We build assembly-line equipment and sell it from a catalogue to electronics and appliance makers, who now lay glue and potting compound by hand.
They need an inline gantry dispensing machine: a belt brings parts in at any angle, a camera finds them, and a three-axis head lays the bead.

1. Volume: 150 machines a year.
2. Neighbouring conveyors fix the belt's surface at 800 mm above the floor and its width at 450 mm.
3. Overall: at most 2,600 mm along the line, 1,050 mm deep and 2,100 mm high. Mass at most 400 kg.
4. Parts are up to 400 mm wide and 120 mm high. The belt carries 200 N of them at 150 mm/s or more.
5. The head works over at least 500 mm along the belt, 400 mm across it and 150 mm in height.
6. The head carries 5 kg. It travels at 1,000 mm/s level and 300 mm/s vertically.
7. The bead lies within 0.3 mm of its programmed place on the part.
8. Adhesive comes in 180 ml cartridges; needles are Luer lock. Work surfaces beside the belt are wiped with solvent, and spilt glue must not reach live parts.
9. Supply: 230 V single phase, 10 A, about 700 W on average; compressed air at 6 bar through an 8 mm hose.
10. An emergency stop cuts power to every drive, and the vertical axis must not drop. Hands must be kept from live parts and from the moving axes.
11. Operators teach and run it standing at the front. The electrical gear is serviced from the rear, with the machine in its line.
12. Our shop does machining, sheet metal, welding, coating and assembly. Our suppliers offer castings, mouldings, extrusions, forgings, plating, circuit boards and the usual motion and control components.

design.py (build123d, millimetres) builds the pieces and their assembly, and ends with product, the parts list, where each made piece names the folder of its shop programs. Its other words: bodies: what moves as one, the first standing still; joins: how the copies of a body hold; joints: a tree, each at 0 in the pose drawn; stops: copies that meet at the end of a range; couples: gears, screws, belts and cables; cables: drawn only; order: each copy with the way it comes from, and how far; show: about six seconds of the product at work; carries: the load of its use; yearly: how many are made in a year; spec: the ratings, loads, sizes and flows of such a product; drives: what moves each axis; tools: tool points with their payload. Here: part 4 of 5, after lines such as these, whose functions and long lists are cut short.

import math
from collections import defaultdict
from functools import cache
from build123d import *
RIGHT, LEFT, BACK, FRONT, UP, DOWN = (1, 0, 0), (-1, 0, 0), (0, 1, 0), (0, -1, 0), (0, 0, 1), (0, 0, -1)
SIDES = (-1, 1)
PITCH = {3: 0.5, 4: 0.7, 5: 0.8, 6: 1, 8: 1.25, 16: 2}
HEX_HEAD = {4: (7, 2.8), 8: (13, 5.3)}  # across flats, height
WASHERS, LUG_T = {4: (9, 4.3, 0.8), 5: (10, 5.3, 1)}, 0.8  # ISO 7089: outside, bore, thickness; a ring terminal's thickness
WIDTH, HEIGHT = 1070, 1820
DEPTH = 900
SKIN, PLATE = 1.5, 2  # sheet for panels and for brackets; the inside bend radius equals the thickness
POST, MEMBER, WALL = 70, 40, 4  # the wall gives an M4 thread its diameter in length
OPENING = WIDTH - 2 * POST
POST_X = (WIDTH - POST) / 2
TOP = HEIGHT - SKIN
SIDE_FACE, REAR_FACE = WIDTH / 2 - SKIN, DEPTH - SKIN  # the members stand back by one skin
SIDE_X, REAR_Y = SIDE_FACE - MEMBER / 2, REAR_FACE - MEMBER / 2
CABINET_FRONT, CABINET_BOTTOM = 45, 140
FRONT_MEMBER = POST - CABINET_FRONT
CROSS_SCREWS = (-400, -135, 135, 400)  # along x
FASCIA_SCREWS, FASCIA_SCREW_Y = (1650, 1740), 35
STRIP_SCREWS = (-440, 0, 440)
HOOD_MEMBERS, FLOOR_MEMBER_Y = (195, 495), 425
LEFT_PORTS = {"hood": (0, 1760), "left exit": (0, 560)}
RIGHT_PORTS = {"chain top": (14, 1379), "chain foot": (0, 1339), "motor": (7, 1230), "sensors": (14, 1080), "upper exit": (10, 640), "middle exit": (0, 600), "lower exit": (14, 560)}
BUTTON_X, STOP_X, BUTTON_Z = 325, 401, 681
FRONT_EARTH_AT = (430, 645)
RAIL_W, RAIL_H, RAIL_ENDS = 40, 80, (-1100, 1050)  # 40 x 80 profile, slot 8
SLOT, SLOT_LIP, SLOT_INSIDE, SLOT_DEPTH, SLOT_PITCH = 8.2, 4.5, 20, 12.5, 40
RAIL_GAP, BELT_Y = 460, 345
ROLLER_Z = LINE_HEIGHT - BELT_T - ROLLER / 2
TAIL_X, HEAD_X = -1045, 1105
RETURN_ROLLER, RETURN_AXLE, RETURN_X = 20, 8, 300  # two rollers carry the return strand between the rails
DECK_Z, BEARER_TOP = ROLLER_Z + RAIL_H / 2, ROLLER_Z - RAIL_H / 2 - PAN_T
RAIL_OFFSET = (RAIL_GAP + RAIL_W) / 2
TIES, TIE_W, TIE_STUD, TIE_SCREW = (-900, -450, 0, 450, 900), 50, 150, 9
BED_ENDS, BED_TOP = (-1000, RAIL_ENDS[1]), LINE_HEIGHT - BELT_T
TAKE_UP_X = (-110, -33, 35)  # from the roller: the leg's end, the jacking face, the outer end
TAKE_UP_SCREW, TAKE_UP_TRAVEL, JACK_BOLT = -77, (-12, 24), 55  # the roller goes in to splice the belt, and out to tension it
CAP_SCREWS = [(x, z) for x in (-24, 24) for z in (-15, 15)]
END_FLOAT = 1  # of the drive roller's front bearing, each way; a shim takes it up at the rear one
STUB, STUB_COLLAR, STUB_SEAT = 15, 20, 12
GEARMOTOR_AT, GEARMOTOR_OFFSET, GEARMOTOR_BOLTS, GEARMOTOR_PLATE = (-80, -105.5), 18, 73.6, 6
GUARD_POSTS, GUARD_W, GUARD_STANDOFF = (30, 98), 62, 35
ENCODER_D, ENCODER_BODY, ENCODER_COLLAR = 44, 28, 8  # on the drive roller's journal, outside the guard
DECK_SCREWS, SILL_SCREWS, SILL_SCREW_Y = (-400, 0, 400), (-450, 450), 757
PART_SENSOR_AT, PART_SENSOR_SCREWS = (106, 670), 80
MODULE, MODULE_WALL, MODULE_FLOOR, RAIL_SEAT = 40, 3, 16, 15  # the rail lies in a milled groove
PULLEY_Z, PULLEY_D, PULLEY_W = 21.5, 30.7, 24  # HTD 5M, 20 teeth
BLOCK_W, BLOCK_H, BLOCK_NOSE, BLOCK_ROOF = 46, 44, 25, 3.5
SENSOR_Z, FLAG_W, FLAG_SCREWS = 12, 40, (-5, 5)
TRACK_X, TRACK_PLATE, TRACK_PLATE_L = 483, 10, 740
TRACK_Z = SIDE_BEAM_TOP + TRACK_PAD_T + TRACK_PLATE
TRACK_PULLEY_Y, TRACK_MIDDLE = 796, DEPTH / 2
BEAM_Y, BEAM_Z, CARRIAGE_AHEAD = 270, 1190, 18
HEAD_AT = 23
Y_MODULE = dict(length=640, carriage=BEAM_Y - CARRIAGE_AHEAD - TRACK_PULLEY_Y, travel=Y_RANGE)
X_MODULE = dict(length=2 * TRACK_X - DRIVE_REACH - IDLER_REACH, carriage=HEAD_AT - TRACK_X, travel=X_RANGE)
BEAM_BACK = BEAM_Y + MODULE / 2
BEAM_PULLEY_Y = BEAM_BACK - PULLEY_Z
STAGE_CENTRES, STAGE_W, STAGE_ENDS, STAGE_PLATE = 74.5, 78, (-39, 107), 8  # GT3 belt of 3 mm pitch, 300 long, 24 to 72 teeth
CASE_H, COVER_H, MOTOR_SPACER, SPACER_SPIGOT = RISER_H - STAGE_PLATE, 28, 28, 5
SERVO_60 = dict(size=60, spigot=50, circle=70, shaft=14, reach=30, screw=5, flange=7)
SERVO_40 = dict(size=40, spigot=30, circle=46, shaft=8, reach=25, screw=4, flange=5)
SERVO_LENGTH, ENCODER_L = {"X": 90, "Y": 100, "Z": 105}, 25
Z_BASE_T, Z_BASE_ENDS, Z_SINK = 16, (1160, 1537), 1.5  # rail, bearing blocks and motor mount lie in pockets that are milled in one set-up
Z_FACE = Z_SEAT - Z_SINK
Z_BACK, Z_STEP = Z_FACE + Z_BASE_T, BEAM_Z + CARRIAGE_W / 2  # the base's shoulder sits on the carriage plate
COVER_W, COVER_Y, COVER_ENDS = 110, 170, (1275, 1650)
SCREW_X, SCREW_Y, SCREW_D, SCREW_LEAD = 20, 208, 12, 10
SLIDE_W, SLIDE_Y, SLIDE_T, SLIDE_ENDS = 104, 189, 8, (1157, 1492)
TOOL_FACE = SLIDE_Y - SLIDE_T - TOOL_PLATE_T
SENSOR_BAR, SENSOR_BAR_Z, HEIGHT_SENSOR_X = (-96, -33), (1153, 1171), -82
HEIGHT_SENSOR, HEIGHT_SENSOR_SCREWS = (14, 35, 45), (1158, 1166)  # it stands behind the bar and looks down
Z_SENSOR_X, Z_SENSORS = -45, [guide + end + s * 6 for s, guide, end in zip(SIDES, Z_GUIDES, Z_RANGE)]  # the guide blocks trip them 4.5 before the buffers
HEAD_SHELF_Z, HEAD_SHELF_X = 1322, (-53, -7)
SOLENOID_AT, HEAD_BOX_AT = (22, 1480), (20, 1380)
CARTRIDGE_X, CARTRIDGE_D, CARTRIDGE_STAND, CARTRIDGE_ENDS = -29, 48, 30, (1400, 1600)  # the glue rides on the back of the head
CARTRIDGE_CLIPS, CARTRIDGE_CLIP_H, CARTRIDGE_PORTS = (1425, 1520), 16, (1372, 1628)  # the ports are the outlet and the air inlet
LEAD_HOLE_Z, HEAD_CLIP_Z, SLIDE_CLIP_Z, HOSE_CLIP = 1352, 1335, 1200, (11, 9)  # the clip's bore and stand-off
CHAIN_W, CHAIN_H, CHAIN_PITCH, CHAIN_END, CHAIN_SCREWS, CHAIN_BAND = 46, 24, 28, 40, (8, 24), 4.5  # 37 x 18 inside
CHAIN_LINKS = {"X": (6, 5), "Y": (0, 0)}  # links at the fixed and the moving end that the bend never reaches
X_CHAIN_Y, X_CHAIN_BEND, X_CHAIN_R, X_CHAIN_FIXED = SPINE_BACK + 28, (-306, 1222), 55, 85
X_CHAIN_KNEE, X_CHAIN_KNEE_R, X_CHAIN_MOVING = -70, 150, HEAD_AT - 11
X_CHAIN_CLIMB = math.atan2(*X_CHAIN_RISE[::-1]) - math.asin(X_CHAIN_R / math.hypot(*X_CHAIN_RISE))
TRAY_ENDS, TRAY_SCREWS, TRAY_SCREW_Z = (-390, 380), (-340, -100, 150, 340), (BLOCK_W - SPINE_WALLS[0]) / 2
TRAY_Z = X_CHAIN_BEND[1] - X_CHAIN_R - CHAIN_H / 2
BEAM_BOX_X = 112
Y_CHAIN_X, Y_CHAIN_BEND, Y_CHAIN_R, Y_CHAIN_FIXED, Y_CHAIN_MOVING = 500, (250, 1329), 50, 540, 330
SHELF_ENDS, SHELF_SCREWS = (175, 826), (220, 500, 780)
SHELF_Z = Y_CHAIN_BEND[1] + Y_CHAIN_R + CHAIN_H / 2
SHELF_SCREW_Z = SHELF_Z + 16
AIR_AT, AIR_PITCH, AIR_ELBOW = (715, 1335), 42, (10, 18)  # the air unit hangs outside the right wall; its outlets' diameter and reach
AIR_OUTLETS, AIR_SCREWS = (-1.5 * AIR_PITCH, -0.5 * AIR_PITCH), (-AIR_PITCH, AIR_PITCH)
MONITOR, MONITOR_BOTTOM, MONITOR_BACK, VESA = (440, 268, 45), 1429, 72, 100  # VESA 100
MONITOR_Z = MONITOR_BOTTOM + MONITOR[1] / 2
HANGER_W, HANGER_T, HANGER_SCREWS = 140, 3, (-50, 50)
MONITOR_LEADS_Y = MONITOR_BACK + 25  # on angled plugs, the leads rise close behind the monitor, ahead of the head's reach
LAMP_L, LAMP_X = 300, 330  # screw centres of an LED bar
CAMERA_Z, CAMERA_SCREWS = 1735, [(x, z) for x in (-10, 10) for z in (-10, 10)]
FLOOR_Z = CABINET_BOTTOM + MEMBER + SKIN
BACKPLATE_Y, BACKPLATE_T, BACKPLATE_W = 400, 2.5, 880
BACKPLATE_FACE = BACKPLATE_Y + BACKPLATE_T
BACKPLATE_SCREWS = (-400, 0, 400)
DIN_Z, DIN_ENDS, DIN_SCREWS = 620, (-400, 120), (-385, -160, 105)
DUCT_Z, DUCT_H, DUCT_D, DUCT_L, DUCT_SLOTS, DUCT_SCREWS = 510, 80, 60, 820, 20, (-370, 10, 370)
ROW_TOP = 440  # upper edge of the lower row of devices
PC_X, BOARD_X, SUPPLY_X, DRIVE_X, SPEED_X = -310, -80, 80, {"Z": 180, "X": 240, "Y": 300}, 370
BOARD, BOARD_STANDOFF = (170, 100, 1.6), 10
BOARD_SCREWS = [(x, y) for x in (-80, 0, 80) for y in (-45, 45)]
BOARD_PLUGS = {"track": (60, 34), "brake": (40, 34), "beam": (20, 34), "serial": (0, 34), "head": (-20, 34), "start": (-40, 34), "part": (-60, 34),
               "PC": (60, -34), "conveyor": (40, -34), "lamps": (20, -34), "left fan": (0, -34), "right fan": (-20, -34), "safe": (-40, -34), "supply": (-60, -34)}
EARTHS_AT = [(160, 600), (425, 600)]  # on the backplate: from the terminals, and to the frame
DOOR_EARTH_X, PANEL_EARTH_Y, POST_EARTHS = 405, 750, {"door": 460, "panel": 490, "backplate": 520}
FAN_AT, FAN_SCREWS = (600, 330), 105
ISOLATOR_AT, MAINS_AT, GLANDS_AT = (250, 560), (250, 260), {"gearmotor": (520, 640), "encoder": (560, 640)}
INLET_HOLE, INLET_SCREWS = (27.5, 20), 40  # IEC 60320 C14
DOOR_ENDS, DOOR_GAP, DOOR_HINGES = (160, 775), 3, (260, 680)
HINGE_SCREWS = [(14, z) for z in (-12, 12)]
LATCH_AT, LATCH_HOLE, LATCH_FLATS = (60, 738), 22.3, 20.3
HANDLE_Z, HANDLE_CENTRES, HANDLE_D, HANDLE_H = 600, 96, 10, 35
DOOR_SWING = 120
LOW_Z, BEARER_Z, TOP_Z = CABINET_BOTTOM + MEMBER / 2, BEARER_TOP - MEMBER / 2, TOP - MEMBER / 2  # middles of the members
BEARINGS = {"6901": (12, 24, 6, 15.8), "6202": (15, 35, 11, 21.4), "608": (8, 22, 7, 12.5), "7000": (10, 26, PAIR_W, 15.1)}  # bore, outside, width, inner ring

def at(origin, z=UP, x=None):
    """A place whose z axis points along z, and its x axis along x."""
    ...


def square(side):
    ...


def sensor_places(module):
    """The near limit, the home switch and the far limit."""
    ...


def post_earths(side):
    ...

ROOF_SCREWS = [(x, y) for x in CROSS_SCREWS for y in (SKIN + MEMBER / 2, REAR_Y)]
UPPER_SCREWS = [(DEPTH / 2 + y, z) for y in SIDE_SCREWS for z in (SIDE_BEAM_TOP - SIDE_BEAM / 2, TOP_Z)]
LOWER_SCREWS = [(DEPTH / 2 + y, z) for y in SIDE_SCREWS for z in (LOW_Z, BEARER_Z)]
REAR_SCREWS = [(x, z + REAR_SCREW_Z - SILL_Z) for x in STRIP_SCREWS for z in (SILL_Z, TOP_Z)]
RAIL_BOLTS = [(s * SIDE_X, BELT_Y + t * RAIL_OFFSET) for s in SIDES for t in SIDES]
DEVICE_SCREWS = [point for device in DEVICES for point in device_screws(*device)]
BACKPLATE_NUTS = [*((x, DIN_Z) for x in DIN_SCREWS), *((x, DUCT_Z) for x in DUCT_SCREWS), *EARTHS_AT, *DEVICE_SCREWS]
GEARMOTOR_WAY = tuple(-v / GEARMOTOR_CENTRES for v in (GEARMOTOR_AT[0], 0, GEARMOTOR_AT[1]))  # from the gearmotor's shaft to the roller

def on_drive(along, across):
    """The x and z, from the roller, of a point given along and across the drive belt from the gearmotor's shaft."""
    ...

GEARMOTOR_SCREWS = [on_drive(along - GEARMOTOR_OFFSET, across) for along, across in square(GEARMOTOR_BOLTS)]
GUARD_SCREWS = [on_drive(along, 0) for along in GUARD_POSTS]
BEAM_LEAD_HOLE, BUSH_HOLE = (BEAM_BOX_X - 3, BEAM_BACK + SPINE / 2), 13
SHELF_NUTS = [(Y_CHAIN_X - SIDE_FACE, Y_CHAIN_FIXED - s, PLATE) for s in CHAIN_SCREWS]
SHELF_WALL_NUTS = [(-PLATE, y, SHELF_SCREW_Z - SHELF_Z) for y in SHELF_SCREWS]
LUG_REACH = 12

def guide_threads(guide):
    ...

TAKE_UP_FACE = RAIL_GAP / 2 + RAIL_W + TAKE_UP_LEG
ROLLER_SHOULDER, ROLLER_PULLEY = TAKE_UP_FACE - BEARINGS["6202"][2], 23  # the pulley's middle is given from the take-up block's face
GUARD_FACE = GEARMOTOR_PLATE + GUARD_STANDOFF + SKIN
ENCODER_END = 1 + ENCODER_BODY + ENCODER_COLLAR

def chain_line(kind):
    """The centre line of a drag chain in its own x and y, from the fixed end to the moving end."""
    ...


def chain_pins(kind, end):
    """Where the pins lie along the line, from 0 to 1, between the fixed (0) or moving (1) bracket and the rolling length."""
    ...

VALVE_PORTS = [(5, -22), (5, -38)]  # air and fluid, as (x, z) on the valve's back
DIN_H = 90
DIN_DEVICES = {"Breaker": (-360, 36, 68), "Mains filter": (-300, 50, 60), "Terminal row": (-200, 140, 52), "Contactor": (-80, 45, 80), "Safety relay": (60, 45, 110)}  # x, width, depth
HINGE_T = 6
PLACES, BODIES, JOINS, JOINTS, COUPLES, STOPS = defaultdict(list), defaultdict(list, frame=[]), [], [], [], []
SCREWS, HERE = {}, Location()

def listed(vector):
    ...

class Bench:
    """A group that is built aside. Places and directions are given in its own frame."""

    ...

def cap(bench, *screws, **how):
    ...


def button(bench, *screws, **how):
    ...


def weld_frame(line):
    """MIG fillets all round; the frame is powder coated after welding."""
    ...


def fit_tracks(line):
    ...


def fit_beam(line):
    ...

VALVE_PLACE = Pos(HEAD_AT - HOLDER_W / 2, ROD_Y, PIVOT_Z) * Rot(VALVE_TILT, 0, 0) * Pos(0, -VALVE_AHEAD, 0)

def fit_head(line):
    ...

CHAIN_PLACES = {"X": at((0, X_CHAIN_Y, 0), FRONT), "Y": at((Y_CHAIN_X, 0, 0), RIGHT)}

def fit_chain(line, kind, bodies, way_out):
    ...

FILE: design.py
def fit_conveyor(line):
    """The bench's origin lies on the rollers' level, under the middle of the belt."""
    bench, slot, rails = Bench(Pos(0, BELT_Y, ROLLER_Z)), SLOT_PITCH / 2, {}
    for s in SIDES:
        rails[s] = rail = bench.aside()
        rail.put("Conveyor rail", at((0, s * RAIL_OFFSET, 0), (0, 0, -s)))
        nuts = [at((x + t * TIE_SCREW, s * (RAIL_GAP / 2 + SLOT_LIP), slot), (0, -s, 0)) for x in TIES for t in SIDES]
        nuts += [at((HEAD_X + TAKE_UP_SCREW, s * (RAIL_GAP / 2 + RAIL_W - SLOT_LIP), t * slot), (0, s, 0)) for t in SIDES]
        nuts += [at((t * SIDE_X, s * RAIL_OFFSET, SLOT_LIP - RAIL_H / 2), DOWN) for t in SIDES]
        nuts += [at((x, RAIL_OFFSET, RAIL_H / 2 - SLOT_LIP)) for x in DECK_SCREWS if s > 0]
        rail.put("Hammer nut", nuts, RIGHT, RAIL_ENDS[1] - RAIL_ENDS[0])
        rail.put("Thin nut M8", [at((RAIL_ENDS[1], s * RAIL_OFFSET, t * slot), RIGHT) for t in SIDES], RIGHT)  # locks the jack bolt
        rail.screws("Hexagon bolt", 8, JACK_BOLT, [(HEAD_X + TAKE_UP_X[1] - HEX_HEAD[8][1], s * RAIL_OFFSET, t * slot) for t in SIDES], RIGHT)

    bench.take("rear rail", rails[1])
    bench.put("Tie", [Pos(x, 0, 0) for x in TIES], FRONT)
    idlers = {}
    for body, kind, x in (("tail roller", "Tail", TAIL_X), ("left return roller", "Return", -RETURN_X), ("right return roller", "Return", RETURN_X)):
        idlers[body], _ = bench.unit([(f"{kind} roller", at((x, 0, 0), BACK), body), (f"{kind} axle", at((x, 0, 0), BACK))], FRONT)
        bench.hinge(body, "frame", (x, 0, 0), BACK)
    bench.take("front rail", rails[-1], FRONT)
    for s in SIDES:
        cap(bench, 6, 12, [(x + t * TIE_SCREW, s * (RAIL_GAP / 2 - PLATE), slot) for x in TIES for t in SIDES], (0, -s, 0))
    bed, bed_top = bench.aside(), BED_TOP - ROLLER_Z
    studs = [(x, s * TIE_STUD) for x in TIES for s in SIDES]
    sheet = bed.put("Slider bed", Pos(0, 0, bed_top))
    bed.put("Stud", [at((x, y, bed_top), DOWN) for x, y in studs], UP, join=(sheet, "press"))
    bench.take("bed", bed, UP)
    bench.put("Nut M4", [at((x, y, bed_top - 2 * PLATE), DOWN) for x, y in studs], DOWN)

    roller = bench.put("Drive roller", at((HEAD_X, 0, 0), BACK), RIGHT, 100, "conveyor")
    for s in SIDES:
        face = at((HEAD_X, s * TAKE_UP_FACE, 0), (0, s, 0))
        bench.put("Take-up block", face, (0, s, 0), 140)
        cap(bench, 6, 18, [(HEAD_X + TAKE_UP_SCREW, s * TAKE_UP_FACE, t * slot) for t in SIDES], (0, s, 0))
        if s > 0:
            bench.put("Shim ring", face * Pos(0, 0, -BEARINGS["6202"][2] - END_FLOAT), BACK, 110)
        bench.bearing("6202", face * Pos(0, 0, -BEARINGS["6202"][2]), (0, s, 0), roller, None, "conveyor")
    bench.put("Bearing cap", at((HEAD_X, -TAKE_UP_FACE, 0), FRONT), FRONT)
    cap(bench, 5, 14, [(HEAD_X + x, -TAKE_UP_FACE - 5, z) for x, z in CAP_SCREWS], FRONT)
    belt = bench.put("Conveyor belt", at((0, 0, 0), FRONT), in_place="wound")  # finger-spliced on the conveyor

    drive, t, (mx, mz) = bench.aside(Pos(HEAD_X, TAKE_UP_FACE, 0)), GEARMOTOR_PLATE, GEARMOTOR_AT
    drive.steps = bench.steps
    drive.put("Gearmotor plate", HERE, BACK, 100)
    drive.screws("Countersunk screw", 5, 16, [(x, t, z) for x, z in CAP_SCREWS], BACK)
    on_face = at((mx, 0, mz), BACK, GEARMOTOR_WAY) * Rot(0, 0, -90)
    drive.unit([("Gearmotor", on_face), ("Gearmotor shaft", on_face, "gearmotor shaft")], FRONT, 40)
    cap(drive, 6, 18, [(x, t, z) for x, z in GEARMOTOR_SCREWS], BACK)
    drive.put("Key 5x20", at((STUB / 2 - 3, ROLLER_PULLEY, 0), RIGHT, BACK), RIGHT, 10, "conveyor", (roller, "press"))
    large = drive.put("Roller pulley", at((0, ROLLER_PULLEY, 0), BACK), BACK, 80, "conveyor")
    drive.screws("Set screw", 4, 6, [(0, ROLLER_PULLEY, -STUB / 2 - 6)], DOWN, "conveyor")
    small = drive.put("Gearmotor pulley", on_face * Pos(0, 0, ROLLER_PULLEY), BACK, body="gearmotor shaft")
    drive.screws("Set screw", 4, 6, [(on_face * Pos(0, STUB / 2 + 6, ROLLER_PULLEY)).position], GEARMOTOR_WAY, "gearmotor shaft")
    drive_belt = drive.put("Drive belt", at((mx, ROLLER_PULLEY, mz), BACK, GEARMOTOR_WAY), in_place="wound")
    drive.put("Guard post", [at((x, t, z), BACK, GEARMOTOR_WAY) for x, z in GUARD_SCREWS], BACK)
    drive.put("Belt guard", at((mx, t + GUARD_STANDOFF, mz), BACK, GEARMOTOR_WAY), BACK, 90)
    drive.unit([("Belt encoder", at((0, GUARD_FACE, 0), BACK, GEARMOTOR_WAY)), ("Encoder hub", at((0, GUARD_FACE, 0), BACK), "conveyor")], BACK)
    drive.screws("Set screw", 4, 6, [(0, GUARD_FACE + ENCODER_END - ENCODER_COLLAR / 2, -STUB / 2 - 6)], DOWN, "conveyor")
    button(drive, 4, 8, [(x, GUARD_FACE + tether, z) for (x, z), tether in zip(GUARD_SCREWS, (0, 1))], BACK)
    bench.hinge("conveyor", "frame", (HEAD_X, 0, 0), BACK)
    drive.hinge("gearmotor shaft", "frame", (mx, 0, mz), BACK)
    COUPLES.extend({"follows": body, "drive": "conveyor", "between": [idler, roller], "belt": belt, "crossed": "return" in body} for body, idler in idlers.items())
    COUPLES.append({"follows": "gearmotor shaft", "drive": "conveyor", "between": [small, large], "belt": drive_belt})
    line.put("Drip pan", Pos(0, 0, BEARER_TOP), path=[[0, 0, 2], [1200, 0, 0]])
    line.take("conveyor", bench, path=[(0, 0, 15), (1800, 0, 0)])
    cap(line, 6, 16, [(x, y, BEARER_TOP - WALL) for x, y in RAIL_BOLTS], DOWN, travel=60)


CONTACTORS = (DIN_DEVICES["Contactor"][0], DIN_DEVICES["Contactor"][0] + 60)


def fit_electrics(line):
    panel, face = Bench(), BACKPLATE_FACE

    def on_plate(x, z):
        return at((x, face, z), BACK, LEFT)

    plate = panel.put("Backplate", Pos(0, BACKPLATE_Y, 0))
    board_z = ROW_TOP - BOARD[1] / 2
    panel.put("Clinch nut", [at((x, BACKPLATE_Y, z), FRONT) for x, z in BACKPLATE_NUTS], FRONT, join=(plate, "press"))
    panel.put("Standoff", [at((BOARD_X + x, BACKPLATE_Y, board_z + z), BACK) for x, z in BOARD_SCREWS], FRONT, join=(plate, "press"))
    panel.put("Interface board", at((BOARD_X, BACKPLATE_Y + BOARD_STANDOFF, board_z), BACK, LEFT), BACK)
    button(panel, 3, 6, [(BOARD_X + x, BACKPLATE_Y + BOARD_STANDOFF + BOARD[2], board_z + z) for x, z in BOARD_SCREWS], BACK)
    panel.put("Power supply", on_plate(SUPPLY_X, ROW_TOP), BACK)
    panel.put("Industrial PC", on_plate(PC_X, ROW_TOP), BACK, 100)
    panel.put("Speed controller", on_plate(SPEED_X, ROW_TOP), BACK, 120)
    for axis, x in DRIVE_X.items():
        panel.put(f"{axis} servo drive", on_plate(x, ROW_TOP), BACK, 150)
    button(panel, 4, 8, [(x, face + 2, z) for x, z in DEVICE_SCREWS], BACK)
    rail = panel.put("DIN rail", on_plate(0, DIN_Z), BACK)
    button(panel, 4, 8, [(x, face + 1, DIN_Z) for x in DIN_SCREWS], BACK)
    for name, (x, _, _) in DIN_DEVICES.items():
        panel.put(name, [on_plate(u, DIN_Z) for u in (CONTACTORS if name == "Contactor" else (x,))], BACK, 150, join=(rail, "snap"))
    duct = panel.put("Wire duct", on_plate(0, DUCT_Z), BACK, 150)
    button(panel, 4, 8, [(x, face + 1.5, DUCT_Z) for x in DUCT_SCREWS], BACK)
    panel.put("Wire duct lid", on_plate(0, DUCT_Z), BACK, 150, join=(duct, "snap"))
    for x, z in EARTHS_AT:
        panel.earth((x, face, z), BACK, DOWN)
    line.take("backplate", panel, BACK, 600)
    cap(line, 4, 8, [(x, face, BEARER_Z) for x in BACKPLATE_SCREWS], BACK)
    cap(line, 4, 10, [(x, FLOOR_MEMBER_Y, FLOOR_Z + BACKPLATE_T) for x in BACKPLATE_SCREWS], UP)
    for s in SIDES:
        for z in post_earths(s):
            line.earth((s * OPENING / 2, DEPTH - POST / 2, z), (-s, 0, 0), DOWN if z == POST_EARTHS["door"] else FRONT)


def panel_switch(bench, name, top, place):
    """A 22 mm operator goes in from the front; its ring nut and contacts follow from behind."""
    unit = bench.aside(place)
    unit.steps = bench.steps
    unit.unit([(f"{name} body",), (f"{name} {top}",)], UP)
    unit.put(f"{name} nut", at((0, 0, -SKIN), DOWN), DOWN)
    unit.put(f"{name} contacts", HERE, DOWN)


def fit_hood(line):
    under = TOP - MEMBER
    camera = Bench(Pos(0, BELT_Y, 0))
    camera.put("Camera bracket", Pos(0, 0, under))
    camera.put("Camera", Pos(13 + PLATE, 0, CAMERA_Z), DOWN)
    button(camera, 3, 6, [(13 + 2 * PLATE, y, CAMERA_Z + z) for y, z in CAMERA_SCREWS], RIGHT)
    line.take("camera", camera, path=[(0, 0, -10), (0, -600, 0)])
    button(line, 4, 8, [(0, y, under - PLATE) for y in HOOD_MEMBERS], DOWN, travel=100)
    for s, y in zip(SIDES, HOOD_MEMBERS):
        line.put("LED bar", Pos(0, y, under), path=[[0, 0, -50], [0, s * 600, 0]])
    line.put("LED bar", [at((s * LAMP_X, BELT_Y, under), UP, BACK) for s in SIDES], DOWN, 100)
    button(line, 4, 8, [(s * x, y, under - 2) for s in SIDES for x in (LAMP_L / 2, LAMP_X) for y in HOOD_MEMBERS], DOWN, travel=100)
    monitor, back = Bench(), at((0, MONITOR_BACK, MONITOR_Z), FRONT)
    monitor.put("Monitor hanger", Pos(0, MONITOR_BACK, 0))
    monitor.unit([("Monitor", back), ("Monitor screen", back)], FRONT)
    button(monitor, 4, 10, [(x, MONITOR_BACK + HANGER_T, MONITOR_Z + z) for x, z in square(VESA)], BACK)
    line.take("monitor", monitor, FRONT, 150)
    cap(line, 4, 8, [(x, SKIN + MEMBER / 2, under - HANGER_T) for x in HANGER_SCREWS], DOWN)
    line.put("Fascia", HERE, FRONT)
    for s in SIDES:
        button(line, 4, 6, [(s * (OPENING / 2 - SKIN), FASCIA_SCREW_Y, z) for z in FASCIA_SCREWS], (-s, 0, 0))
    line.put("Roof", Pos(0, 0, TOP), UP)
    button(line, 4, 8, [(x, y, HEIGHT) for x, y in ROOF_SCREWS], UP)


def fit_decks(line):
    front, face, middle = Bench(), CABINET_FRONT - SKIN, CABINET_FRONT + FRONT_MEMBER / 2
    front.put("Cabinet front", Pos(0, face, 0))
    panel_switch(front, "Start button", "cap", at((BUTTON_X, face, BUTTON_Z), FRONT))
    panel_switch(front, "Stop button", "head", at((STOP_X, face, BUTTON_Z), FRONT))
    x, z = FRONT_EARTH_AT
    button(front, 4, 8, [(x, face, z)], FRONT)
    front.put("Earth lug", at((x, CABINET_FRONT, z), BACK, DOWN), BACK, 15)
    front.put("Nut M4", at((x, CABINET_FRONT + LUG_T, z), BACK), BACK, 15)
    line.take("front", front, FRONT, 120)
    button(line, 4, 8, [(x, middle, CABINET_BOTTOM - SKIN) for x in STRIP_SCREWS], DOWN)
    line.put("Front deck", Pos(0, 0, DECK_Z), FRONT, 150)
    button(line, 4, 8, [(x, middle, DECK_Z + SKIN) for x in STRIP_SCREWS], UP)
    sill = Bench()
    sheet = sill.put("Sill", Pos(0, 0, DECK_Z))
    sill.put("Clinch nut", [at((x, SILL_SCREW_Y, DECK_Z - SKIN), DOWN) for x in SILL_SCREWS], DOWN, join=(sheet, "press"))
    line.take("sill", sill, path=[(0, 0, 40), (0, -100, 0), (1200, 0, 0)])
    button(line, 4, 8, [(x, REAR_Y, DECK_Z) for x in CROSS_SCREWS], UP)
    deck, top = Bench(), DECK_Z + PLATE
    deck.put("Rear deck", Pos(0, 0, DECK_Z))
    deck.put("Part sensor", Pos(*PART_SENSOR_AT, top), UP)
    feet = [(PART_SENSOR_AT[0] + s * PART_SENSOR_SCREWS / 2, PART_SENSOR_AT[1]) for s in SIDES]
    button(deck, 4, 10, [(x, y, top + 4) for x, y in feet], UP)
    deck.put("Nut M4", [at((x, y, DECK_Z), DOWN) for x, y in feet], DOWN)
    line.take("deck", deck, path=[(0, 0, 10), (1200, 0, 0)])
    button(line, 6, 12, [(x, BELT_Y + RAIL_OFFSET, top) for x in DECK_SCREWS], UP)
    button(line, 4, 8, [(x, SILL_SCREW_Y, top) for x in SILL_SCREWS], UP)


def fit_walls(line):
    for s, name in zip(SIDES, ("Left", "Right")):
        out, face, sheet = (s, 0, 0), s * WIDTH / 2, Pos(s * WIDTH / 2 - (s > 0) * SKIN, 0, 0)
        wall, panel = Bench(), Bench()
        wall.put(f"{name} wall", sheet)
        panel.earth((s * SIDE_FACE, PANEL_EARTH_Y, POST_EARTHS["panel"]), (-s, 0, 0), BACK, panel.put(f"{name} panel", sheet))
        inside = at((s * SIDE_FACE, *FAN_AT), (-s, 0, 0))
        panel.unit([("Fan", inside), ("Fan rotor", inside)], (-s, 0, 0))
        button(panel, 4, 35, [(face, FAN_AT[0] + y, FAN_AT[1] + z) for y, z in square(FAN_SCREWS)], out)
        panel.put("Nut M4", [inside * Pos(x, y, 25) for x, y in square(FAN_SCREWS)], (-s, 0, 0))
        if s > 0:
            wall.take("chain shelf", wall.clinched("Chain shelf", Pos(SIDE_FACE, 0, SHELF_Z), (SHELF_NUTS, UP), (SHELF_WALL_NUTS, LEFT)), LEFT)
            button(wall, 4, 6, [(face, y, SHELF_SCREW_Z) for y in SHELF_SCREWS], out)
            panel_switch(panel, "Isolator", "knob", at((face, *ISOLATOR_AT), out))
            panel.put("Cable gland", [at((face, *place), out) for place in GLANDS_AT.values()], out)
            panel.put("Cable gland nut", [at((SIDE_FACE, *place), LEFT) for place in GLANDS_AT.values()], LEFT)
            inlet = panel.put("Mains inlet", at((face, *MAINS_AT), out), out)
            ears = [(MAINS_AT[0] + t * INLET_SCREWS / 2, MAINS_AT[1]) for t in SIDES]
            panel.screws("Countersunk screw", 3, 8, [(face + 3, *p) for p in ears], out)
            panel.put("Nut M3", [at((SIDE_FACE, *p), LEFT) for p in ears], LEFT)
            panel.put("Inlet boot", at((face, *MAINS_AT), out), LEFT, join=(inlet, "press"))
            wall.put("Air regulator", at((face, *AIR_AT), out), out)
            button(wall, 4, 8, [(SIDE_FACE, AIR_AT[0] + y, AIR_AT[1]) for y in AIR_SCREWS], LEFT)
        for group, label, screws in ((panel, "panel", LOWER_SCREWS), (wall, "wall", UPPER_SCREWS)):
            line.take(f"{name.lower()} {label}", group, out, 100)
            button(line, 4, 8, [(face, y, z) for y, z in screws], out)
    fit_chain(line, "Y", ("frame", "beam"), [[-150, 0, 0], [0, DEPTH, 0]])
    line.put("Rear wall", Pos(0, REAR_FACE, 0), BACK)
    button(line, 4, 8, [(x, DEPTH, z) for x, z in REAR_SCREWS], BACK)


def fit_doors(line):
    for s, side in zip(SIDES, ("left", "right")):
        name, latch_body, pin = f"{side} door", f"{side} latch", (s * OPENING / 2, DEPTH + HINGE_T)
        bench, leaf_screws = Bench(body=name), [(s * (OPENING / 2 - x), z + dz) for z in DOOR_HINGES for x, dz in HINGE_SCREWS]
        sheet = bench.put(name.capitalize(), Pos(0, REAR_FACE, 0))
        for z in DOOR_HINGES:
            bench.put("Door rib", at((pin[0], REAR_FACE, z), FRONT, (-s, 0, 0)), FRONT, join=(sheet, "weld"))
        bench.earth((s * DOOR_EARTH_X, REAR_FACE, POST_EARTHS["door"]), FRONT, DOWN, sheet)
        for z in DOOR_HINGES:
            place = at((*pin, z), (0, 0, -s), (-s, 0, 0))
            leaves = bench.unit([("Hinge leaf", place), ("Hinge foot", place, "frame")], BACK)
        bench.screws("Countersunk screw", 4, 12, [(x, DEPTH + HINGE_T, z) for x, z in leaf_screws], BACK)
        bench.put("Door handle", at((s * LATCH_AT[0], DEPTH, HANDLE_Z), BACK, UP), BACK)
        button(bench, 4, 8, [(s * LATCH_AT[0], REAR_FACE, HANDLE_Z + t * HANDLE_CENTRES / 2) for t in SIDES], FRONT)
        latch = bench.aside(at((s * LATCH_AT[0], DEPTH, LATCH_AT[1]), BACK, LEFT))
        latch.steps = bench.steps
        barrel, spindle = latch.unit([("Latch barrel",), ("Latch spindle", HERE, latch_body)], UP)
        latch.put("Latch nut", at((0, 0, -SKIN), DOWN), DOWN)
        cam = latch.put("Latch cam", HERE, DOWN, body=latch_body)
        latch.hinge(latch_body, name, (0, 0, 0), UP, range=[0, 90], holds_by=[cam, "Rear member-2"])
        bench.hinge(name, "frame", (*pin, DOOR_HINGES[0]), (0, 0, -s), range=[0, DOOR_SWING], after={latch_body: 90}, holds_by="hand")
        STOPS.extend([{"joint": name, "at": DOOR_SWING, "between": leaves}, {"joint": name, "at": 0, "between": [sheet, "Rear member-2"]}, *({"joint": latch_body, "at": a, "between": [spindle, barrel]} for a in (0, 90))])
        line.take(name, bench, path=[(0, 0, -16), (0, 100, 0)])
        line.screws("Countersunk screw", 4, 10, [(s * (OPENING / 2 + x), DEPTH + HINGE_T, z + dz) for z in DOOR_HINGES for x, dz in HINGE_SCREWS], BACK)


# Every screw on the gantry and in the conveyor's drive goes in with medium thread locker.
LINE = Bench()
weld_frame(LINE)
fit_tracks(LINE)
fit_beam(LINE)
fit_head(LINE)
fit_chain(LINE, "X", ("beam", "head"), [[-100, 0, 0]])
fit_electrics(LINE)
fit_conveyor(LINE)
fit_decks(LINE)
fit_hood(LINE)
fit_walls(LINE)
fit_doors(LINE)



CABLES = []
BLACK_LEAD, GREY_LEAD, EARTH_LEAD, CLEAR_HOSE = "black rubber", "#9b9da0 plastic", "#8fb52a plastic", "#e9ebec plastic"
LANE, POWER_LEAD, ENCODER_LEAD = 7.4, 7, 6  # pitch of cables in a grommet; a servo's shielded chain cables
# Each line's place in the Y chain: right of its middle, and toward the inside of the bend. The servo cables have the outer tier, under the shelf, to themselves
Y_LANES = {"X power": (-13.5, -4.5), "X encoder": (-4.5, -4.5), "Z power": (4.5, -4.5), "Z encoder": (13.5, -4.5), "head": (-12, 5), "beam": (-3, 5), "valve air": (6, 5), "cartridge air": (13, 5)}
X_LANES = {"Z power": -14, "Z encoder": -5.5, "head": 2.5, "valve air": 9, "cartridge air": 14.5}  # one layer: behind the X chain's middle
PORTS = {name: Vector(s * POST_X + x, DEPTH - POST, z) for s, ports in zip(SIDES, (LEFT_PORTS, RIGHT_PORTS)) for name, (x, z) in ports.items()}
INLET_TABS = {name: (SIDE_FACE + SKIN - 24, MAINS_AT[0], MAINS_AT[1] + z) for name, z in (("live", -2), ("earth", 4))}  # where the leads leave the inlet; the neutral runs with the live


def cable(d, finish, **runs):
    """Each run is the corners of the way on one body; a corner is rounded to three diameters, or to its fourth number."""
    through = []
    for body, corners in runs.items():
        points = [Vector(*tuple(c)[:3]) for c in corners]
        ways = [(b - a).normalized() for a, b in zip(points, points[1:])]
        marks = [(points[0], ways[0])]
        for corner, point, before, after in zip(corners[1:], points[1:], ways, ways[1:]):
            back = (*corner, 3 * d)[3] * math.tan(math.radians(before.get_angle(after)) / 2)
            marks += [(point - before * back, before), (point + after * back, after)]
        for point, way in [*marks, (points[-1], ways[-1])]:
            if not through or math.dist(through[-1][1], tuple(point)) > 1:
                through.append([body, [round(v, 1) for v in point], listed(way)])
    CABLES.append({"d": d, "finish": finish, "through": through})


def ducted(d, finish, lane, start, end, **runs):
    """From one terminal along a lane of the wire duct to another, or out of the duct's end and on over the gantry."""
    y, z = BACKPLATE_FACE + 11.5 + 8 * lane[0], DUCT_Z - 24 + 8 * lane[1]
    start, end = ([(way[0], y, z), *[tuple(y if v is None else v for v in corner) for corner in way[1:]]] for way in (start, end))
    cable(d, finish, frame=start[::-1] + end, **runs)


def on_rail(name, slot=0):
    """A way is the x at which it leaves its lane, and then its corners; None stands for the lane's y."""
    x = DIN_DEVICES[name][0] + slot * DUCT_SLOTS
    return [x, (x, None, DIN_Z - DIN_H / 2)]


def in_row(x, slot=0):
    x = round(x / DUCT_SLOTS + slot) * DUCT_SLOTS
    return [x, (x, None, ROW_TOP)]


def on_supply(slot):
    x, z = SUPPLY_X + slot * DUCT_SLOTS, ROW_TOP - 9
    return [x, (x, None, z), (x, BACKPLATE_FACE + 20, z)]


def on_board(plug, aside=0):
    x, z = BOARD_X - BOARD_PLUGS[plug][0] + aside, ROW_TOP - BOARD[1] / 2 + BOARD_PLUGS[plug][1]
    return [x, (x, None, z), (x, BACKPLATE_Y + BOARD_STANDOFF + BOARD[2], z)]


def up_post(exit_port, port, u, v):
    """From the duct's end into a rear post, up inside it and out again; u and v are the cable's place in the grommets."""
    (x, y, low), (top_x, _, high) = PORTS[exit_port] + (u, 0, v), PORTS[port] + (u, 0, -v)
    deep = y + 24 + (RIGHT_PORTS["upper exit"][1] - PORTS[exit_port].Z) * 0.38 - v
    return [x - math.copysign(35, x), (x - math.copysign(35, x), y - 190, low), (x, y - 60, low), (x, deep, low), (top_x, deep, high), (top_x, y - 15, high)]


def round_plate(x, z, *corners):
    """Out of the duct's right end, and past the backplate's edge to the front of the cabinet."""
    return [x, (x, BACKPLATE_Y - 50, z), *corners]


def to_y_chain(name):
    """From the duct's end up the right rear post: the four servo cables share one pair of grommets, the two sensor cables another."""
    u, v = Y_LANES[name]
    if v < 0:
        return up_post("lower exit", "chain top", math.copysign(LANE / 2, u), math.copysign(LANE / 2, LANE - abs(u)))
    return up_post("middle exit", "chain foot", math.copysign(LANE / 2, u + LANE), 0)


def in_y_chain(name):
    """The runs on frame and beam through the Y chain."""
    (u, v), (y, z) = Y_LANES[name], Y_CHAIN_BEND
    r, x, turn = Y_CHAIN_R - v, Y_CHAIN_X + u, Y_CHAIN_MOVING + 36 + u
    fixed = [(x, Y_CHAIN_FIXED + 40, z + r), (x, y - r, z + r, r), (x, y - r, z - r, r), (x, y, z - r)]
    return fixed, [(x, Y_CHAIN_MOVING - CHAIN_END, z - r), (x, turn, z - r), (Y_CHAIN_X - 50, turn, z - r)]


def to_tray(name, u, lift=0):
    """Down from the Y chain, and over the Y gear cover at the end of the stroke, into the tray."""
    y, tier = X_CHAIN_Y + u, Y_LANES[name][1] + lift
    return [(TRAY_ENDS[1] + 20, y, BEAM_Z + 30 + 1.5 * tier), (TRAY_ENDS[1] - 80, y, TRAY_Z + CHAIN_H / 2 + lift)]


def to_head(name):
    """The way through both chains on frame, beam and head, and the y and z at which it comes out."""
    (frame, beam), (x, z), r, y = in_y_chain(name), X_CHAIN_BEND, X_CHAIN_R, X_CHAIN_Y + X_LANES[name]
    top = (x - r, y, z + r * math.tan(math.pi / 4 - X_CHAIN_CLIMB / 2), r)
    leave = (x - r * math.sin(X_CHAIN_CLIMB), y, z + r * math.cos(X_CHAIN_CLIMB))
    level, reach = HEAD_SHELF_Z + CHAIN_H / 2, CHAIN_LINKS["X"][1] * CHAIN_PITCH + CHAIN_END - (X_CHAIN_MOVING - X_CHAIN_KNEE)
    beam += to_tray(name, X_LANES[name]) + [(X_CHAIN_FIXED, y, z - r), (x - r, y, z - r, r), top, leave]
    return frame, beam, [(X_CHAIN_KNEE - reach, y, level - reach * math.tan(X_CHAIN_CLIMB)), (X_CHAIN_KNEE, y, level, X_CHAIN_KNEE_R)], (y, level)


def rolling_length(kind, fixed, moving):
    line, d = chain_line(kind), (CHAIN_H - 4) / 4
    straight, bend = (edge.length / line.length for edge in line.order_edges()[:2])
    stations = [(fixed, chain_pins(kind, 0)[-1]), *((fixed, straight + k * bend / 2) for k in range(3)), (moving, chain_pins(kind, 1)[-1])]
    for u, v in ((s * (CHAIN_W - d) / 2, (k - 1.5) * d) for s in SIDES for k in range(4)):
        strand = Bench(CHAIN_PLACES[kind] * Pos(0, 0, u))
        through = [[body, strand.point(line @ share + (line % share).cross(Vector(UP)) * v), strand.way(line % share)] for body, share in stations]
        CABLES.append({"d": d, "finish": "black plastic", "through": through})


def plug_heights(axis):
    """The power plug and the encoder plug of a servo, from its flange."""
    return SERVO_LENGTH[axis] - ENCODER_L - 12, SERVO_LENGTH[axis] - 13


def wire_mains():
    isolator, terminals, (x, y, z) = SIDE_FACE + SKIN - 50, "Terminal row", INLET_TABS["live"]
    cable(7, BLACK_LEAD, frame=[(x, y, z), (isolator - 40, y, z), (isolator - 40, ISOLATOR_AT[0], ISOLATOR_AT[1] - 13), (isolator, ISOLATOR_AT[0], ISOLATOR_AT[1] - 13)])
    ducted(7, BLACK_LEAD, (1, 2), on_rail("Breaker"), round_plate(452, ISOLATOR_AT[1] + 13, (452, ISOLATOR_AT[0], ISOLATOR_AT[1] + 13), (isolator, ISOLATOR_AT[0], ISOLATOR_AT[1] + 13)))
    ducted(7, BLACK_LEAD, (3, 6), on_rail("Breaker"), on_rail("Mains filter"))
    ducted(7, BLACK_LEAD, (0, 6), on_rail("Mains filter", 1), on_rail(terminals, -1))
    ducted(6, BLACK_LEAD, (2, 2), on_rail(terminals, -2), in_row(PC_X, -3))
    ducted(6, BLACK_LEAD, (3, 2), on_rail(terminals), on_supply(2))
    ducted(7, BLACK_LEAD, (4, 6), on_rail(terminals, 2), on_rail("Contactor", -1))
    ducted(7, BLACK_LEAD, (5, 4), on_rail("Contactor"), on_rail("Contactor", 3))
    ducted(6, BLACK_LEAD, (3, 3), on_rail("Contactor", 3), in_row(DRIVE_X["Z"]))
    ducted(6, BLACK_LEAD, (3, 5), on_rail("Contactor", 4), in_row(DRIVE_X["X"]))
    ducted(6, BLACK_LEAD, (5, 5), on_rail("Contactor", 4), in_row(DRIVE_X["Y"]))
    ducted(6, BLACK_LEAD, (0, 3), on_rail("Contactor", 4), in_row(SPEED_X))
    gland = GLANDS_AT["gearmotor"]
    box = [(HEAD_X + x, BELT_Y + TAKE_UP_FACE - 122, ROLLER_Z + z) for x, z in (on_drive(-GEARMOTOR_OFFSET - along, 57) for along in (55, 22))]
    ducted(7, BLACK_LEAD, (0, 5), in_row(SPEED_X, 1), [470, (470, *gland), (WIDTH / 2 + 60, *gland), *box])


def wire_earth():
    (x, z), (link_x, link_z) = EARTHS_AT
    face, post_y, post_x = BACKPLATE_FACE + 2, DEPTH - POST / 2, OPENING / 2 - 2
    ducted(3.5, EARTH_LEAD, (1, 5), on_rail("Terminal row", 3), [x, (x, None, z - 44), (x, face, z - 24), (x, face, z - LUG_REACH)])
    x, y, z = INLET_TABS["earth"]
    ducted(3.5, EARTH_LEAD, (1, 4), on_rail("Terminal row", 2), round_plate(x - 30, DUCT_Z - 90, (x - 30, y, z), (x, y, z)))
    x, z = FRONT_EARTH_AT
    ducted(3.5, EARTH_LEAD, (1, 3), on_rail("Terminal row", 1), round_plate(444, z - 70, (x, CABINET_FRONT + 2, z - 45), (x, CABINET_FRONT + 2, z - LUG_REACH)))
    low = POST_EARTHS["backplate"]
    cable(3.5, EARTH_LEAD, frame=[(link_x, face, link_z - LUG_REACH), (link_x, face, link_z - 30), (link_x, post_y - 165, link_z - 30), (post_x, post_y - 50, low), (post_x, post_y - LUG_REACH, low)])
    for s, side in zip(SIDES, ("left", "right")):
        x, z = s * (SIDE_FACE - 2), POST_EARTHS["panel"]
        cable(3.5, EARTH_LEAD, frame=[(x, PANEL_EARTH_Y + LUG_REACH, z), (x, PANEL_EARTH_Y + 35, z), (s * post_x, post_y - 65, z), (s * post_x, post_y - LUG_REACH, z)])
        x, z = s * DOOR_EARTH_X, POST_EARTHS["door"] - LUG_REACH
        hanging = [(s * post_x, post_y, z), (s * post_x, post_y, z - 20), (s * (post_x - 20), post_y, z - 110), (s * (post_x - 45), post_y + 8, z - 110)]
        cable(3.5, EARTH_LEAD, **{"frame": hanging, f"{side} door": [(x, REAR_FACE - 2, z - 20), (x, REAR_FACE - 2, z)]})


def wire_controls():
    relay, back = "Safety relay", CABINET_FRONT - SKIN + 50
    ducted(5, GREY_LEAD, (5, 0), on_supply(-2), on_board("supply"))
    ducted(5, GREY_LEAD, (4, 6), on_supply(-1), on_rail(relay, -1))
    ducted(5, GREY_LEAD, (1, 6), on_rail(relay, -1), on_rail("Contactor", 1))
    ducted(5, GREY_LEAD, (0, 6), on_rail(relay), on_rail("Contactor", 2))
    ducted(5, GREY_LEAD, (4, 4), on_rail(relay), on_board("safe"))
    ducted(5, GREY_LEAD, (0, 6), on_rail(relay, 1), round_plate(468, BUTTON_Z - 60, (STOP_X, back + 60, BUTTON_Z), (STOP_X, back, BUTTON_Z)))
    ducted(5, GREY_LEAD, (5, 6), on_rail(relay, 1), round_plate(460, BUTTON_Z - 60, (BUTTON_X + 8, back + 60, BUTTON_Z), (BUTTON_X + 8, back, BUTTON_Z)))
    ducted(4, GREY_LEAD, (2, 1), on_board("start"), round_plate(460, BUTTON_Z - 70, (BUTTON_X - 8, back + 60, BUTTON_Z - 10), (BUTTON_X - 8, back, BUTTON_Z - 10)))
    ducted(6, GREY_LEAD, (4, 1), in_row(PC_X, 4), on_board("PC"))
    ducted(6, GREY_LEAD, (0, 0), in_row(PC_X, 3), in_row(DRIVE_X["Z"]))
    ducted(6, GREY_LEAD, (1, 1), in_row(PC_X, 2), in_row(DRIVE_X["X"]))
    ducted(6, GREY_LEAD, (0, 2), in_row(PC_X, 1), in_row(DRIVE_X["Y"]))
    ducted(4, GREY_LEAD, (5, 1), on_board("conveyor"), in_row(SPEED_X))
    ducted(4, GREY_LEAD, (3, 1), in_row(PC_X, 5), on_board("serial"))
    ducted(3, GREY_LEAD, (1, 0), on_board("brake"), in_row(DRIVE_X["Z"]))
    gland, y = GLANDS_AT["encoder"], BELT_Y + TAKE_UP_FACE + GUARD_FACE + ENCODER_BODY / 2
    ducted(5, GREY_LEAD, (5, 3), in_row(PC_X), [450, (450, *gland), (WIDTH / 2 + 60, *gland), (HEAD_X - 200, y, gland[1]), (HEAD_X, y, gland[1]), (HEAD_X, y, ROLLER_Z - ENCODER_D / 2)])
    ducted(4, GREY_LEAD, (4, 1), on_board("part"), [140, (140, None, DIN_Z - 30), (*PART_SENSOR_AT, DIN_Z + 40), (*PART_SENSOR_AT, DECK_Z + PLATE)])
    left, right = ([s * 440, (s * (SIDE_FACE - 12), FAN_AT[0] - 40, FAN_AT[1] + 110), (s * (SIDE_FACE - 12), FAN_AT[0] - 40, FAN_AT[1] + 60)] for s in SIDES)
    ducted(3, BLACK_LEAD, (4, 5), on_board("left fan"), left)
    ducted(3, BLACK_LEAD, (5, 2), on_board("right fan"), right)


def wire_hood():
    half, (x, _, z), lamp_z = LANE / 2, PORTS["hood"], TOP - MEMBER - 25

    def to_monitor(u, socket):
        y, low = MONITOR_LEADS_Y + u, MONITOR_Z + 80
        return up_post("left exit", "hood", u, -half) + [(x + u, y, z + half), (socket, y, z + half), (socket, y, low), (socket, MONITOR_BACK, low)]

    ducted(6, BLACK_LEAD, (3, 1), on_rail("Terminal row", -3), to_monitor(-half, -100))
    ducted(6, BLACK_LEAD, (4, 0), in_row(PC_X, -2), to_monitor(half, -130))
    y, low = MONITOR_LEADS_Y, MONITOR_Z + 60
    ducted(3.5, BLACK_LEAD, (0, 5), in_row(PC_X, -4), up_post("left exit", "hood", 0, 0) + [(x, y + 50, z), (x + 20, y, z - 15), (-150, y, z - 15), (-150, y, low), (-150, MONITOR_BACK, low)])  # the touch screen's USB lead
    y = BELT_Y + 60
    ducted(6, GREY_LEAD, (0, 6), in_row(PC_X, -1), up_post("left exit", "hood", half, half) + [(x + half, y, z - half), (-LAMP_X - 40, y, CAMERA_Z), (-60, y, CAMERA_Z), (0, y, CAMERA_Z + 10), (0, BELT_Y + 14.5, CAMERA_Z + 10)])
    ducted(5, GREY_LEAD, (4, 2), on_board("lamps"), up_post("left exit", "hood", -half, half) + [(x - half, BELT_Y - 60, z - half), (-LAMP_X - 15, BELT_Y - 60, lamp_z)])
    front, rear, side, reach = HOOD_MEMBERS[0] + 15, HOOD_MEMBERS[1] - 15, LAMP_X - 15, LAMP_L / 2 - 30
    for s, y, end in ((-1, front + 40, front), (1, front + 40, front), (1, rear - 40, rear)):  # from lamp to lamp
        cable(4, GREY_LEAD, frame=[(s * side, y, lamp_z), (s * reach, y, lamp_z), (s * reach, end, lamp_z)])

def wire_y():
    half, flange_x = LANE / 2, TRACK_X - BLOCK_W / 2 - MOTOR_SPACER
    plugs = [(flange_x + h, TRACK_PULLEY_Y, TRACK_Z + PULLEY_Z + STAGE_CENTRES + SERVO_60["size"] / 2 + 12) for h in plug_heights("Y")]
    power, encoder = (up_post("upper exit", "motor", u, -half)[:-1] + [(PORTS["motor"].X + u, plug[1], PORTS["motor"].Z + half), plug] for u, plug in zip((-half, half), plugs))
    ducted(POWER_LEAD, BLACK_LEAD, (3, 4), in_row(DRIVE_X["Y"]), power)
    ducted(ENCODER_LEAD, BLACK_LEAD, (1, 0), in_row(DRIVE_X["Y"]), encoder)
    ways = []
    for k, place in enumerate(sensor_places(Y_MODULE)):
        end, way = TRACK_PULLEY_Y + place + 14, up_post("upper exit", "sensors", 3.5 - 3.5 * k, 3)
        ways.append(way + [(way[-1][0], end + 22, way[-1][2]), (TRACK_X + MODULE / 2 + 3.5, end + 6, TRACK_Z + SENSOR_Z), (TRACK_X + MODULE / 2 + 3.5, end, TRACK_Z + SENSOR_Z)])
    ducted(3, GREY_LEAD, (2, 6), on_board("track", -3.5), ways[0])
    ducted(3, GREY_LEAD, (2, 5), on_board("track"), ways[1])
    ducted(3, GREY_LEAD, (2, 4), on_board("track", 3.5), ways[2])


def wire_x():
    plug_x, motor_y, ways = TRACK_X - SERVO_60["size"] / 2 - 12, BEAM_PULLEY_Y - STAGE_CENTRES, []
    for name, height in zip(("X power", "X encoder"), plug_heights("X")):
        (frame, beam), z = in_y_chain(name), BEAM_Z - BLOCK_W / 2 + height
        ways.append((to_y_chain(name) + frame, beam + [(plug_x - 22, BEAM_BACK, z + 16), (plug_x - 22, motor_y, z), (plug_x, motor_y, z)]))
    ducted(POWER_LEAD, BLACK_LEAD, (5, 0), in_row(DRIVE_X["X"]), ways[0][0], beam=ways[0][1])
    ducted(ENCODER_LEAD, BLACK_LEAD, (4, 2), in_row(DRIVE_X["X"]), ways[1][0], beam=ways[1][1])
    box_y, box_z, (frame, beam), y = BEAM_BACK - SENSOR_Z + 8, BEAM_Z + MODULE / 2 + 9, in_y_chain("beam"), X_CHAIN_Y + 6
    beam += to_tray("beam", 6, 7) + [(BEAM_BOX_X + 110, y, TRAY_Z + CHAIN_H / 2 + 7), (BEAM_BOX_X + 50, y, box_z), (BEAM_BOX_X + 7, y, box_z), (BEAM_BOX_X + 7, box_y, box_z)]
    ducted(5, GREY_LEAD, (2, 3), on_board("beam"), to_y_chain("beam") + frame, beam=beam)
    y, z, (hole_x, hole_y) = BEAM_BACK - SENSOR_Z, BEAM_Z - BLOCK_W / 2 - 2, BEAM_LEAD_HOLE
    for place, way, lane in zip(sensor_places(X_MODULE), (1, -1, -1), (-1, 0, 1)):  # under the spine and up through it to the junction box
        end, x, run = TRACK_X + place + way * 14, hole_x + 3.2 * lane, hole_y + (1.7 if lane else -1.7)
        cable(3, GREY_LEAD, beam=[(end, y, z), (end + way * 10, y, z), (end + way * 10, run, z), (x - 40 * way, run, z - 8), (x, run, z - 8), (x, run, box_z), (x, box_y, box_z)])


def wire_head():
    screw_x, plug_y = HEAD_AT + SCREW_X, SCREW_Y + SERVO_40["size"] / 2 + 12
    box_x, box_z, valve_x, valve_z = HEAD_AT + HEAD_BOX_AT[0], HEAD_BOX_AT[1], HEAD_AT + SOLENOID_AT[0], SOLENOID_AT[1]
    sensor_x, clip_y, back, ways = HEAD_AT + Z_SENSOR_X, Z_BACK + HOSE_CLIP[1], Z_BACK + 8, []
    for name, aside, height in zip(("Z power", "Z encoder"), (-3, 0), plug_heights("Z")):
        (frame, beam, head, (y, z)), x, top = to_head(name), screw_x + aside, Z_BASE_ENDS[1] + height
        ways.append((to_y_chain(name) + frame, {"beam": beam, "head": head + [(x, y, z), (x, y, top), (x, plug_y, top)]}))
    ducted(POWER_LEAD, BLACK_LEAD, (2, 0), in_row(DRIVE_X["Z"]), ways[0][0], **ways[0][1])
    ducted(ENCODER_LEAD, BLACK_LEAD, (4, 0), in_row(DRIVE_X["Z"]), ways[1][0], **ways[1][1])
    (frame, beam, head, (y, z)), x = to_head("head"), box_x + 20
    ducted(6, GREY_LEAD, (2, 2), on_board("head"), to_y_chain("head") + frame, beam=beam, head=head + [(x, y, z), (x, y, box_z), (box_x, Z_BACK + 35, box_z), (box_x, Z_BACK + 12, box_z)])

    top, x = Z_BASE_ENDS[1] + plug_heights("Z")[0] - 4, valve_x + 26
    cable(3, GREY_LEAD, head=[(box_x + 8, back, box_z + 8), (box_x + 8, back, box_z + 20), (x, back, box_z + 45), (x, back, top - 50), (screw_x + 6, plug_y + 14, top), (screw_x + 6, plug_y, top)])  # brake
    for k, colour in enumerate(("red plastic", "black plastic")):  # solenoid
        x, y, z = valve_x + 21, back - 2 + 4 * k, valve_z + 22
        cable(1.6, colour, head=[(box_x + 3, y, box_z + 8), (box_x + 3, y, box_z + 25), (x, y, box_z + 50), (x, y, z), (valve_x + 7.5, y, z)])
    for s, z in zip(SIDES, Z_SENSORS):
        y, level, x = Z_FACE - 5, LEAD_HOLE_Z + s * 1.6, box_x - 4 - s * 2
        cable(3, GREY_LEAD, head=[(sensor_x, y, z - s * 14), (sensor_x, y, level), (sensor_x, Z_BACK + 4, level), (x, Z_BACK + 4, level), (x, Z_BACK + 4, box_z - 8)])

    def slack(x, y, z):
        """From the head's back, along its left side and out in a loop that pays for the Z stroke."""
        return [(x, y, z), (x, COVER_Y - 85, z, 25), (x, COVER_Y - 85, COVER_ENDS[0] + 5, 25), (x, COVER_Y - 25, COVER_ENDS[0] - 8)]

    x, y, z = HEAD_AT + HEIGHT_SENSOR_X, TOOL_FACE + 8, SENSOR_BAR_Z[0] + HEIGHT_SENSOR[2] + 12
    cable(3.5, GREY_LEAD, head=[(box_x + 5, clip_y - 2, box_z - 8), (box_x + 5, clip_y - 2, HEAD_CLIP_Z - 2)] + slack(x - 8, clip_y - 2, HEAD_CLIP_Z - 2), slide=[(x, y, z + 15), (x, y, z)])

    def to_valve(port, x, dy):
        mouth, behind = ((VALVE_PLACE * Pos(port[0], reach, port[1])).position for reach in (23, 50 + 2 * dy))
        y, low = SLIDE_Y + HOSE_CLIP[1] + dy, SLIDE_ENDS[0] + 15
        return [(x, y, SLIDE_CLIP_Z + 52), (x, y, SLIDE_CLIP_Z + 42), (sensor_x, y, SLIDE_CLIP_Z + 14), (sensor_x, y, low), (mouth.X, y, low), behind, mouth]

    def from_regulator(name, outlet):
        x, y, z = WIDTH / 2 - AIR_ELBOW[1] + AIR_ELBOW[0] / 2, AIR_AT[0] + outlet - AIR_ELBOW[0] / 2, AIR_AT[1]
        frame, beam, head, out = to_head(name)
        return [(x, y, z), (x, y - 12, z), (frame[0][0], y - 35, frame[0][2]), *frame], beam, head, out

    frame, beam, head, (y, z) = from_regulator("valve air", AIR_OUTLETS[1])
    cable(4, CLEAR_HOSE, frame=frame, beam=beam, head=head + [(screw_x + 30, y, z), (screw_x + 30, y, valve_z - 40), (valve_x + 6, back, valve_z - 40), (valve_x + 6, back, valve_z - 19)])
    x, y = sensor_x - 16, clip_y + 2
    cable(4, CLEAR_HOSE, head=[(valve_x - 6, back, valve_z - 19), (valve_x - 6, back, valve_z - 45), (box_x - 25, y, box_z + 20), (box_x - 25, y, HEAD_CLIP_Z + 2)] + slack(x, y, HEAD_CLIP_Z + 2), slide=to_valve(VALVE_PORTS[0], x, -3.2))
    frame, beam, head, (y, z) = from_regulator("cartridge air", AIR_OUTLETS[0])
    (outlet, inlet), glue_x, glue_y = CARTRIDGE_PORTS, HEAD_AT + CARTRIDGE_X, Z_BACK + CARTRIDGE_STAND
    cable(4, CLEAR_HOSE, frame=frame, beam=beam, head=head + [(HEAD_AT + 5, y, z), (HEAD_AT + 5, y, valve_z), (glue_x, glue_y + 50, inlet), (glue_x, glue_y + 14, inlet)])
    x = sensor_x - 23
    cable(6, CLEAR_HOSE, head=[(glue_x - 16, glue_y, outlet)] + slack(x, glue_y, outlet), slide=to_valve(VALVE_PORTS[1], x, 2.2))  # glue, bore 4


# 230 V 10 A: inlet, isolator, 10 A breaker, filter, terminals; from there PC, monitor, the 24 V supply, and two contactors in series.
#   The contactors feed the servo drives (X 200 W, 4.8 A peak; Y 400 W, 8.4 A; Z 100 W, 3.3 A) and the belt's speed controller (90 W).
#   Each servo has a shielded 4 x 0.75 mm2 power cable, whose fourth core earths it, and an encoder cable. The PC's motion card commands the drives.
# Earth: a 2.5 mm2 wire of its own runs unbroken from the inlet's earth tab to the earth terminals; from there cabinet front, backplate, welded frame.
#   Each door and each side panel has a 2.5 mm2 strap to a rear post. Every lug lies on bare metal.
# 24 V 8.8 A from the supply: the safety relay, and the interface board behind its 4 A fuse, which feeds both fans, the lamps (1.4 A) and the sensors.
#   The board reads three sensors on Y, three on X (beam box), two on Z (head box), the part sensor, the green button and the safety relay's state, and passes them to the PC.
#   The height sensor's RS-485 pair goes through head box and board to the PC's serial port.
# Safe 24 V from the safety relay: both contactor coils, and the board's outputs for the Z brake (0.3 A) and the solenoid valve (0.1 A).
#   The stop button opens both of the relay's channels: the drives lose power and short their motors, the brake closes, the valve shuts, and the PC clears its outputs.
#   One contact of the green button resets the relay, the other starts the cycle. The Z drive's own brake output frees the brake, only once its motor holds.
# The PC feeds the camera over Ethernet, reads the belt encoder, and is taught on the touch screen over USB.
# Air: one regulator sends 6 bar to the solenoid valve, which opens the dispense valve; the other presses the glue from the cartridge through 0.7 m of hose.
wire_mains()
wire_earth()
wire_controls()
wire_hood()
wire_y()
wire_x()
wire_head()
rolling_length("X", "beam", "head")
rolling_length("Y", "frame", "beam")


# ======================================================================== Pieces

WHITE, BLACK, BRIGHT, ZINC = "#f1f0ee paint", "#1d1f23 paint", "aluminium", "zinc steel"
S235, DC01, ALU = "mild steel S235", "steel DC01", "aluminium 6061-T6"
MADE = {
    (S235, WHITE): "Front post, Left rear post, Right rear post, Foot plate, Front member, Head member, Rear member, Side member, Left bearer, Right bearer, Side beam, Track pad, Floor member, Hood member, Door rib",
    (DC01, WHITE): "Floor, Cabinet front, Fascia, Roof, Left wall, Right wall, Left panel, Right panel, Rear wall, Left door, Right door, Sill, Monitor hanger, Camera bracket, Z cover, Chain tray, Chain shelf",
    (DC01, BLACK): "Belt guard, Case lid, Head bracket, Beam bracket",
    (DC01, ZINC): "Tie, Sensor flag",
    (S235, ZINC): "Gearmotor plate, Retainer",
    ("steel C45", ZINC): "Tool rod",
    ("stainless steel 304", "stainless steel"): "Front deck, Rear deck, Slider bed",
    ("galvanised steel DX51D", ZINC): "Backplate, Drip pan",
    ("steel C45", "blackened steel"): "Short shaft, Long shaft, Cross shaft, Idler axle",
    ("aluminium 6063-T6", BRIGHT): "Conveyor rail, Track base, Beam base",
    (ALU, BRIGHT): "Take-up block, Track plate, Saddle, Riser, Motor spacer, Foot block, Top block, Motor mount, Nut block, Tool clamp, Valve holder, Sensor bar",
    (ALU, "#1f2125 anodised aluminium"): "Bearing cap, Drive block, Idler block, Carriage plate, Motor plate, Gear case, Gear cover, Z base, Slide, Tool plate",
    ("FR4", "green"): "Interface board",
}


def thread(d, start, way, length, male=False, pitch=None):
    return {"male": male, "d": d, "pitch": pitch or PITCH[d], "from": list(start), "to": listed(Vector(start) + Vector(way) * length)}


def bought(name, material, finish, grams, threads=(), **more):
    return {"bought": name, "material": material, "finish": finish, "grams": grams, **({"threads": list(threads)} if threads else {}), **more}


def guide_pieces(kind, guide, ends, rail_grams, block_grams):
    name = f"profile rail and carriage miniature {guide['width']}, standard, {ends[1] - ends[0]:.0f} long"
    return {f"{kind} rail": bought(name, "bearing steel", "ground steel", round(rail_grams * (ends[1] - ends[0]))),
            f"{kind} guide block": bought(name, "bearing steel", "ground steel", block_grams, [thread(3, p, DOWN, guide["deep"]) for p in guide_threads(guide)])}


def servo_pieces(axis, name, grams):
    return {f"{axis} motor": bought(name, "aluminium", BLACK, round(0.7 * grams)), f"{axis} encoder": bought(name, "aluminium", "#8b8f93 paint", round(0.08 * grams)), f"{axis} rotor": bought(name, "steel", "bright steel", round(0.22 * grams))}


def switch_pieces(kind, name, top, colour, collar):
    return {f"{kind} body": bought(name, "PA6", collar, 14, [thread(22, (0, 0, -0.5), DOWN, 13, True, 1.5)]), f"{kind} {top}": bought(name, "PA6", colour, 10),
            f"{kind} nut": bought(name, "PA6", "grey plastic", 4, [thread(22, (0, 0, 0), UP, 6, pitch=1.5)]), f"{kind} contacts": bought(name, "PA6", "grey plastic", 28)}
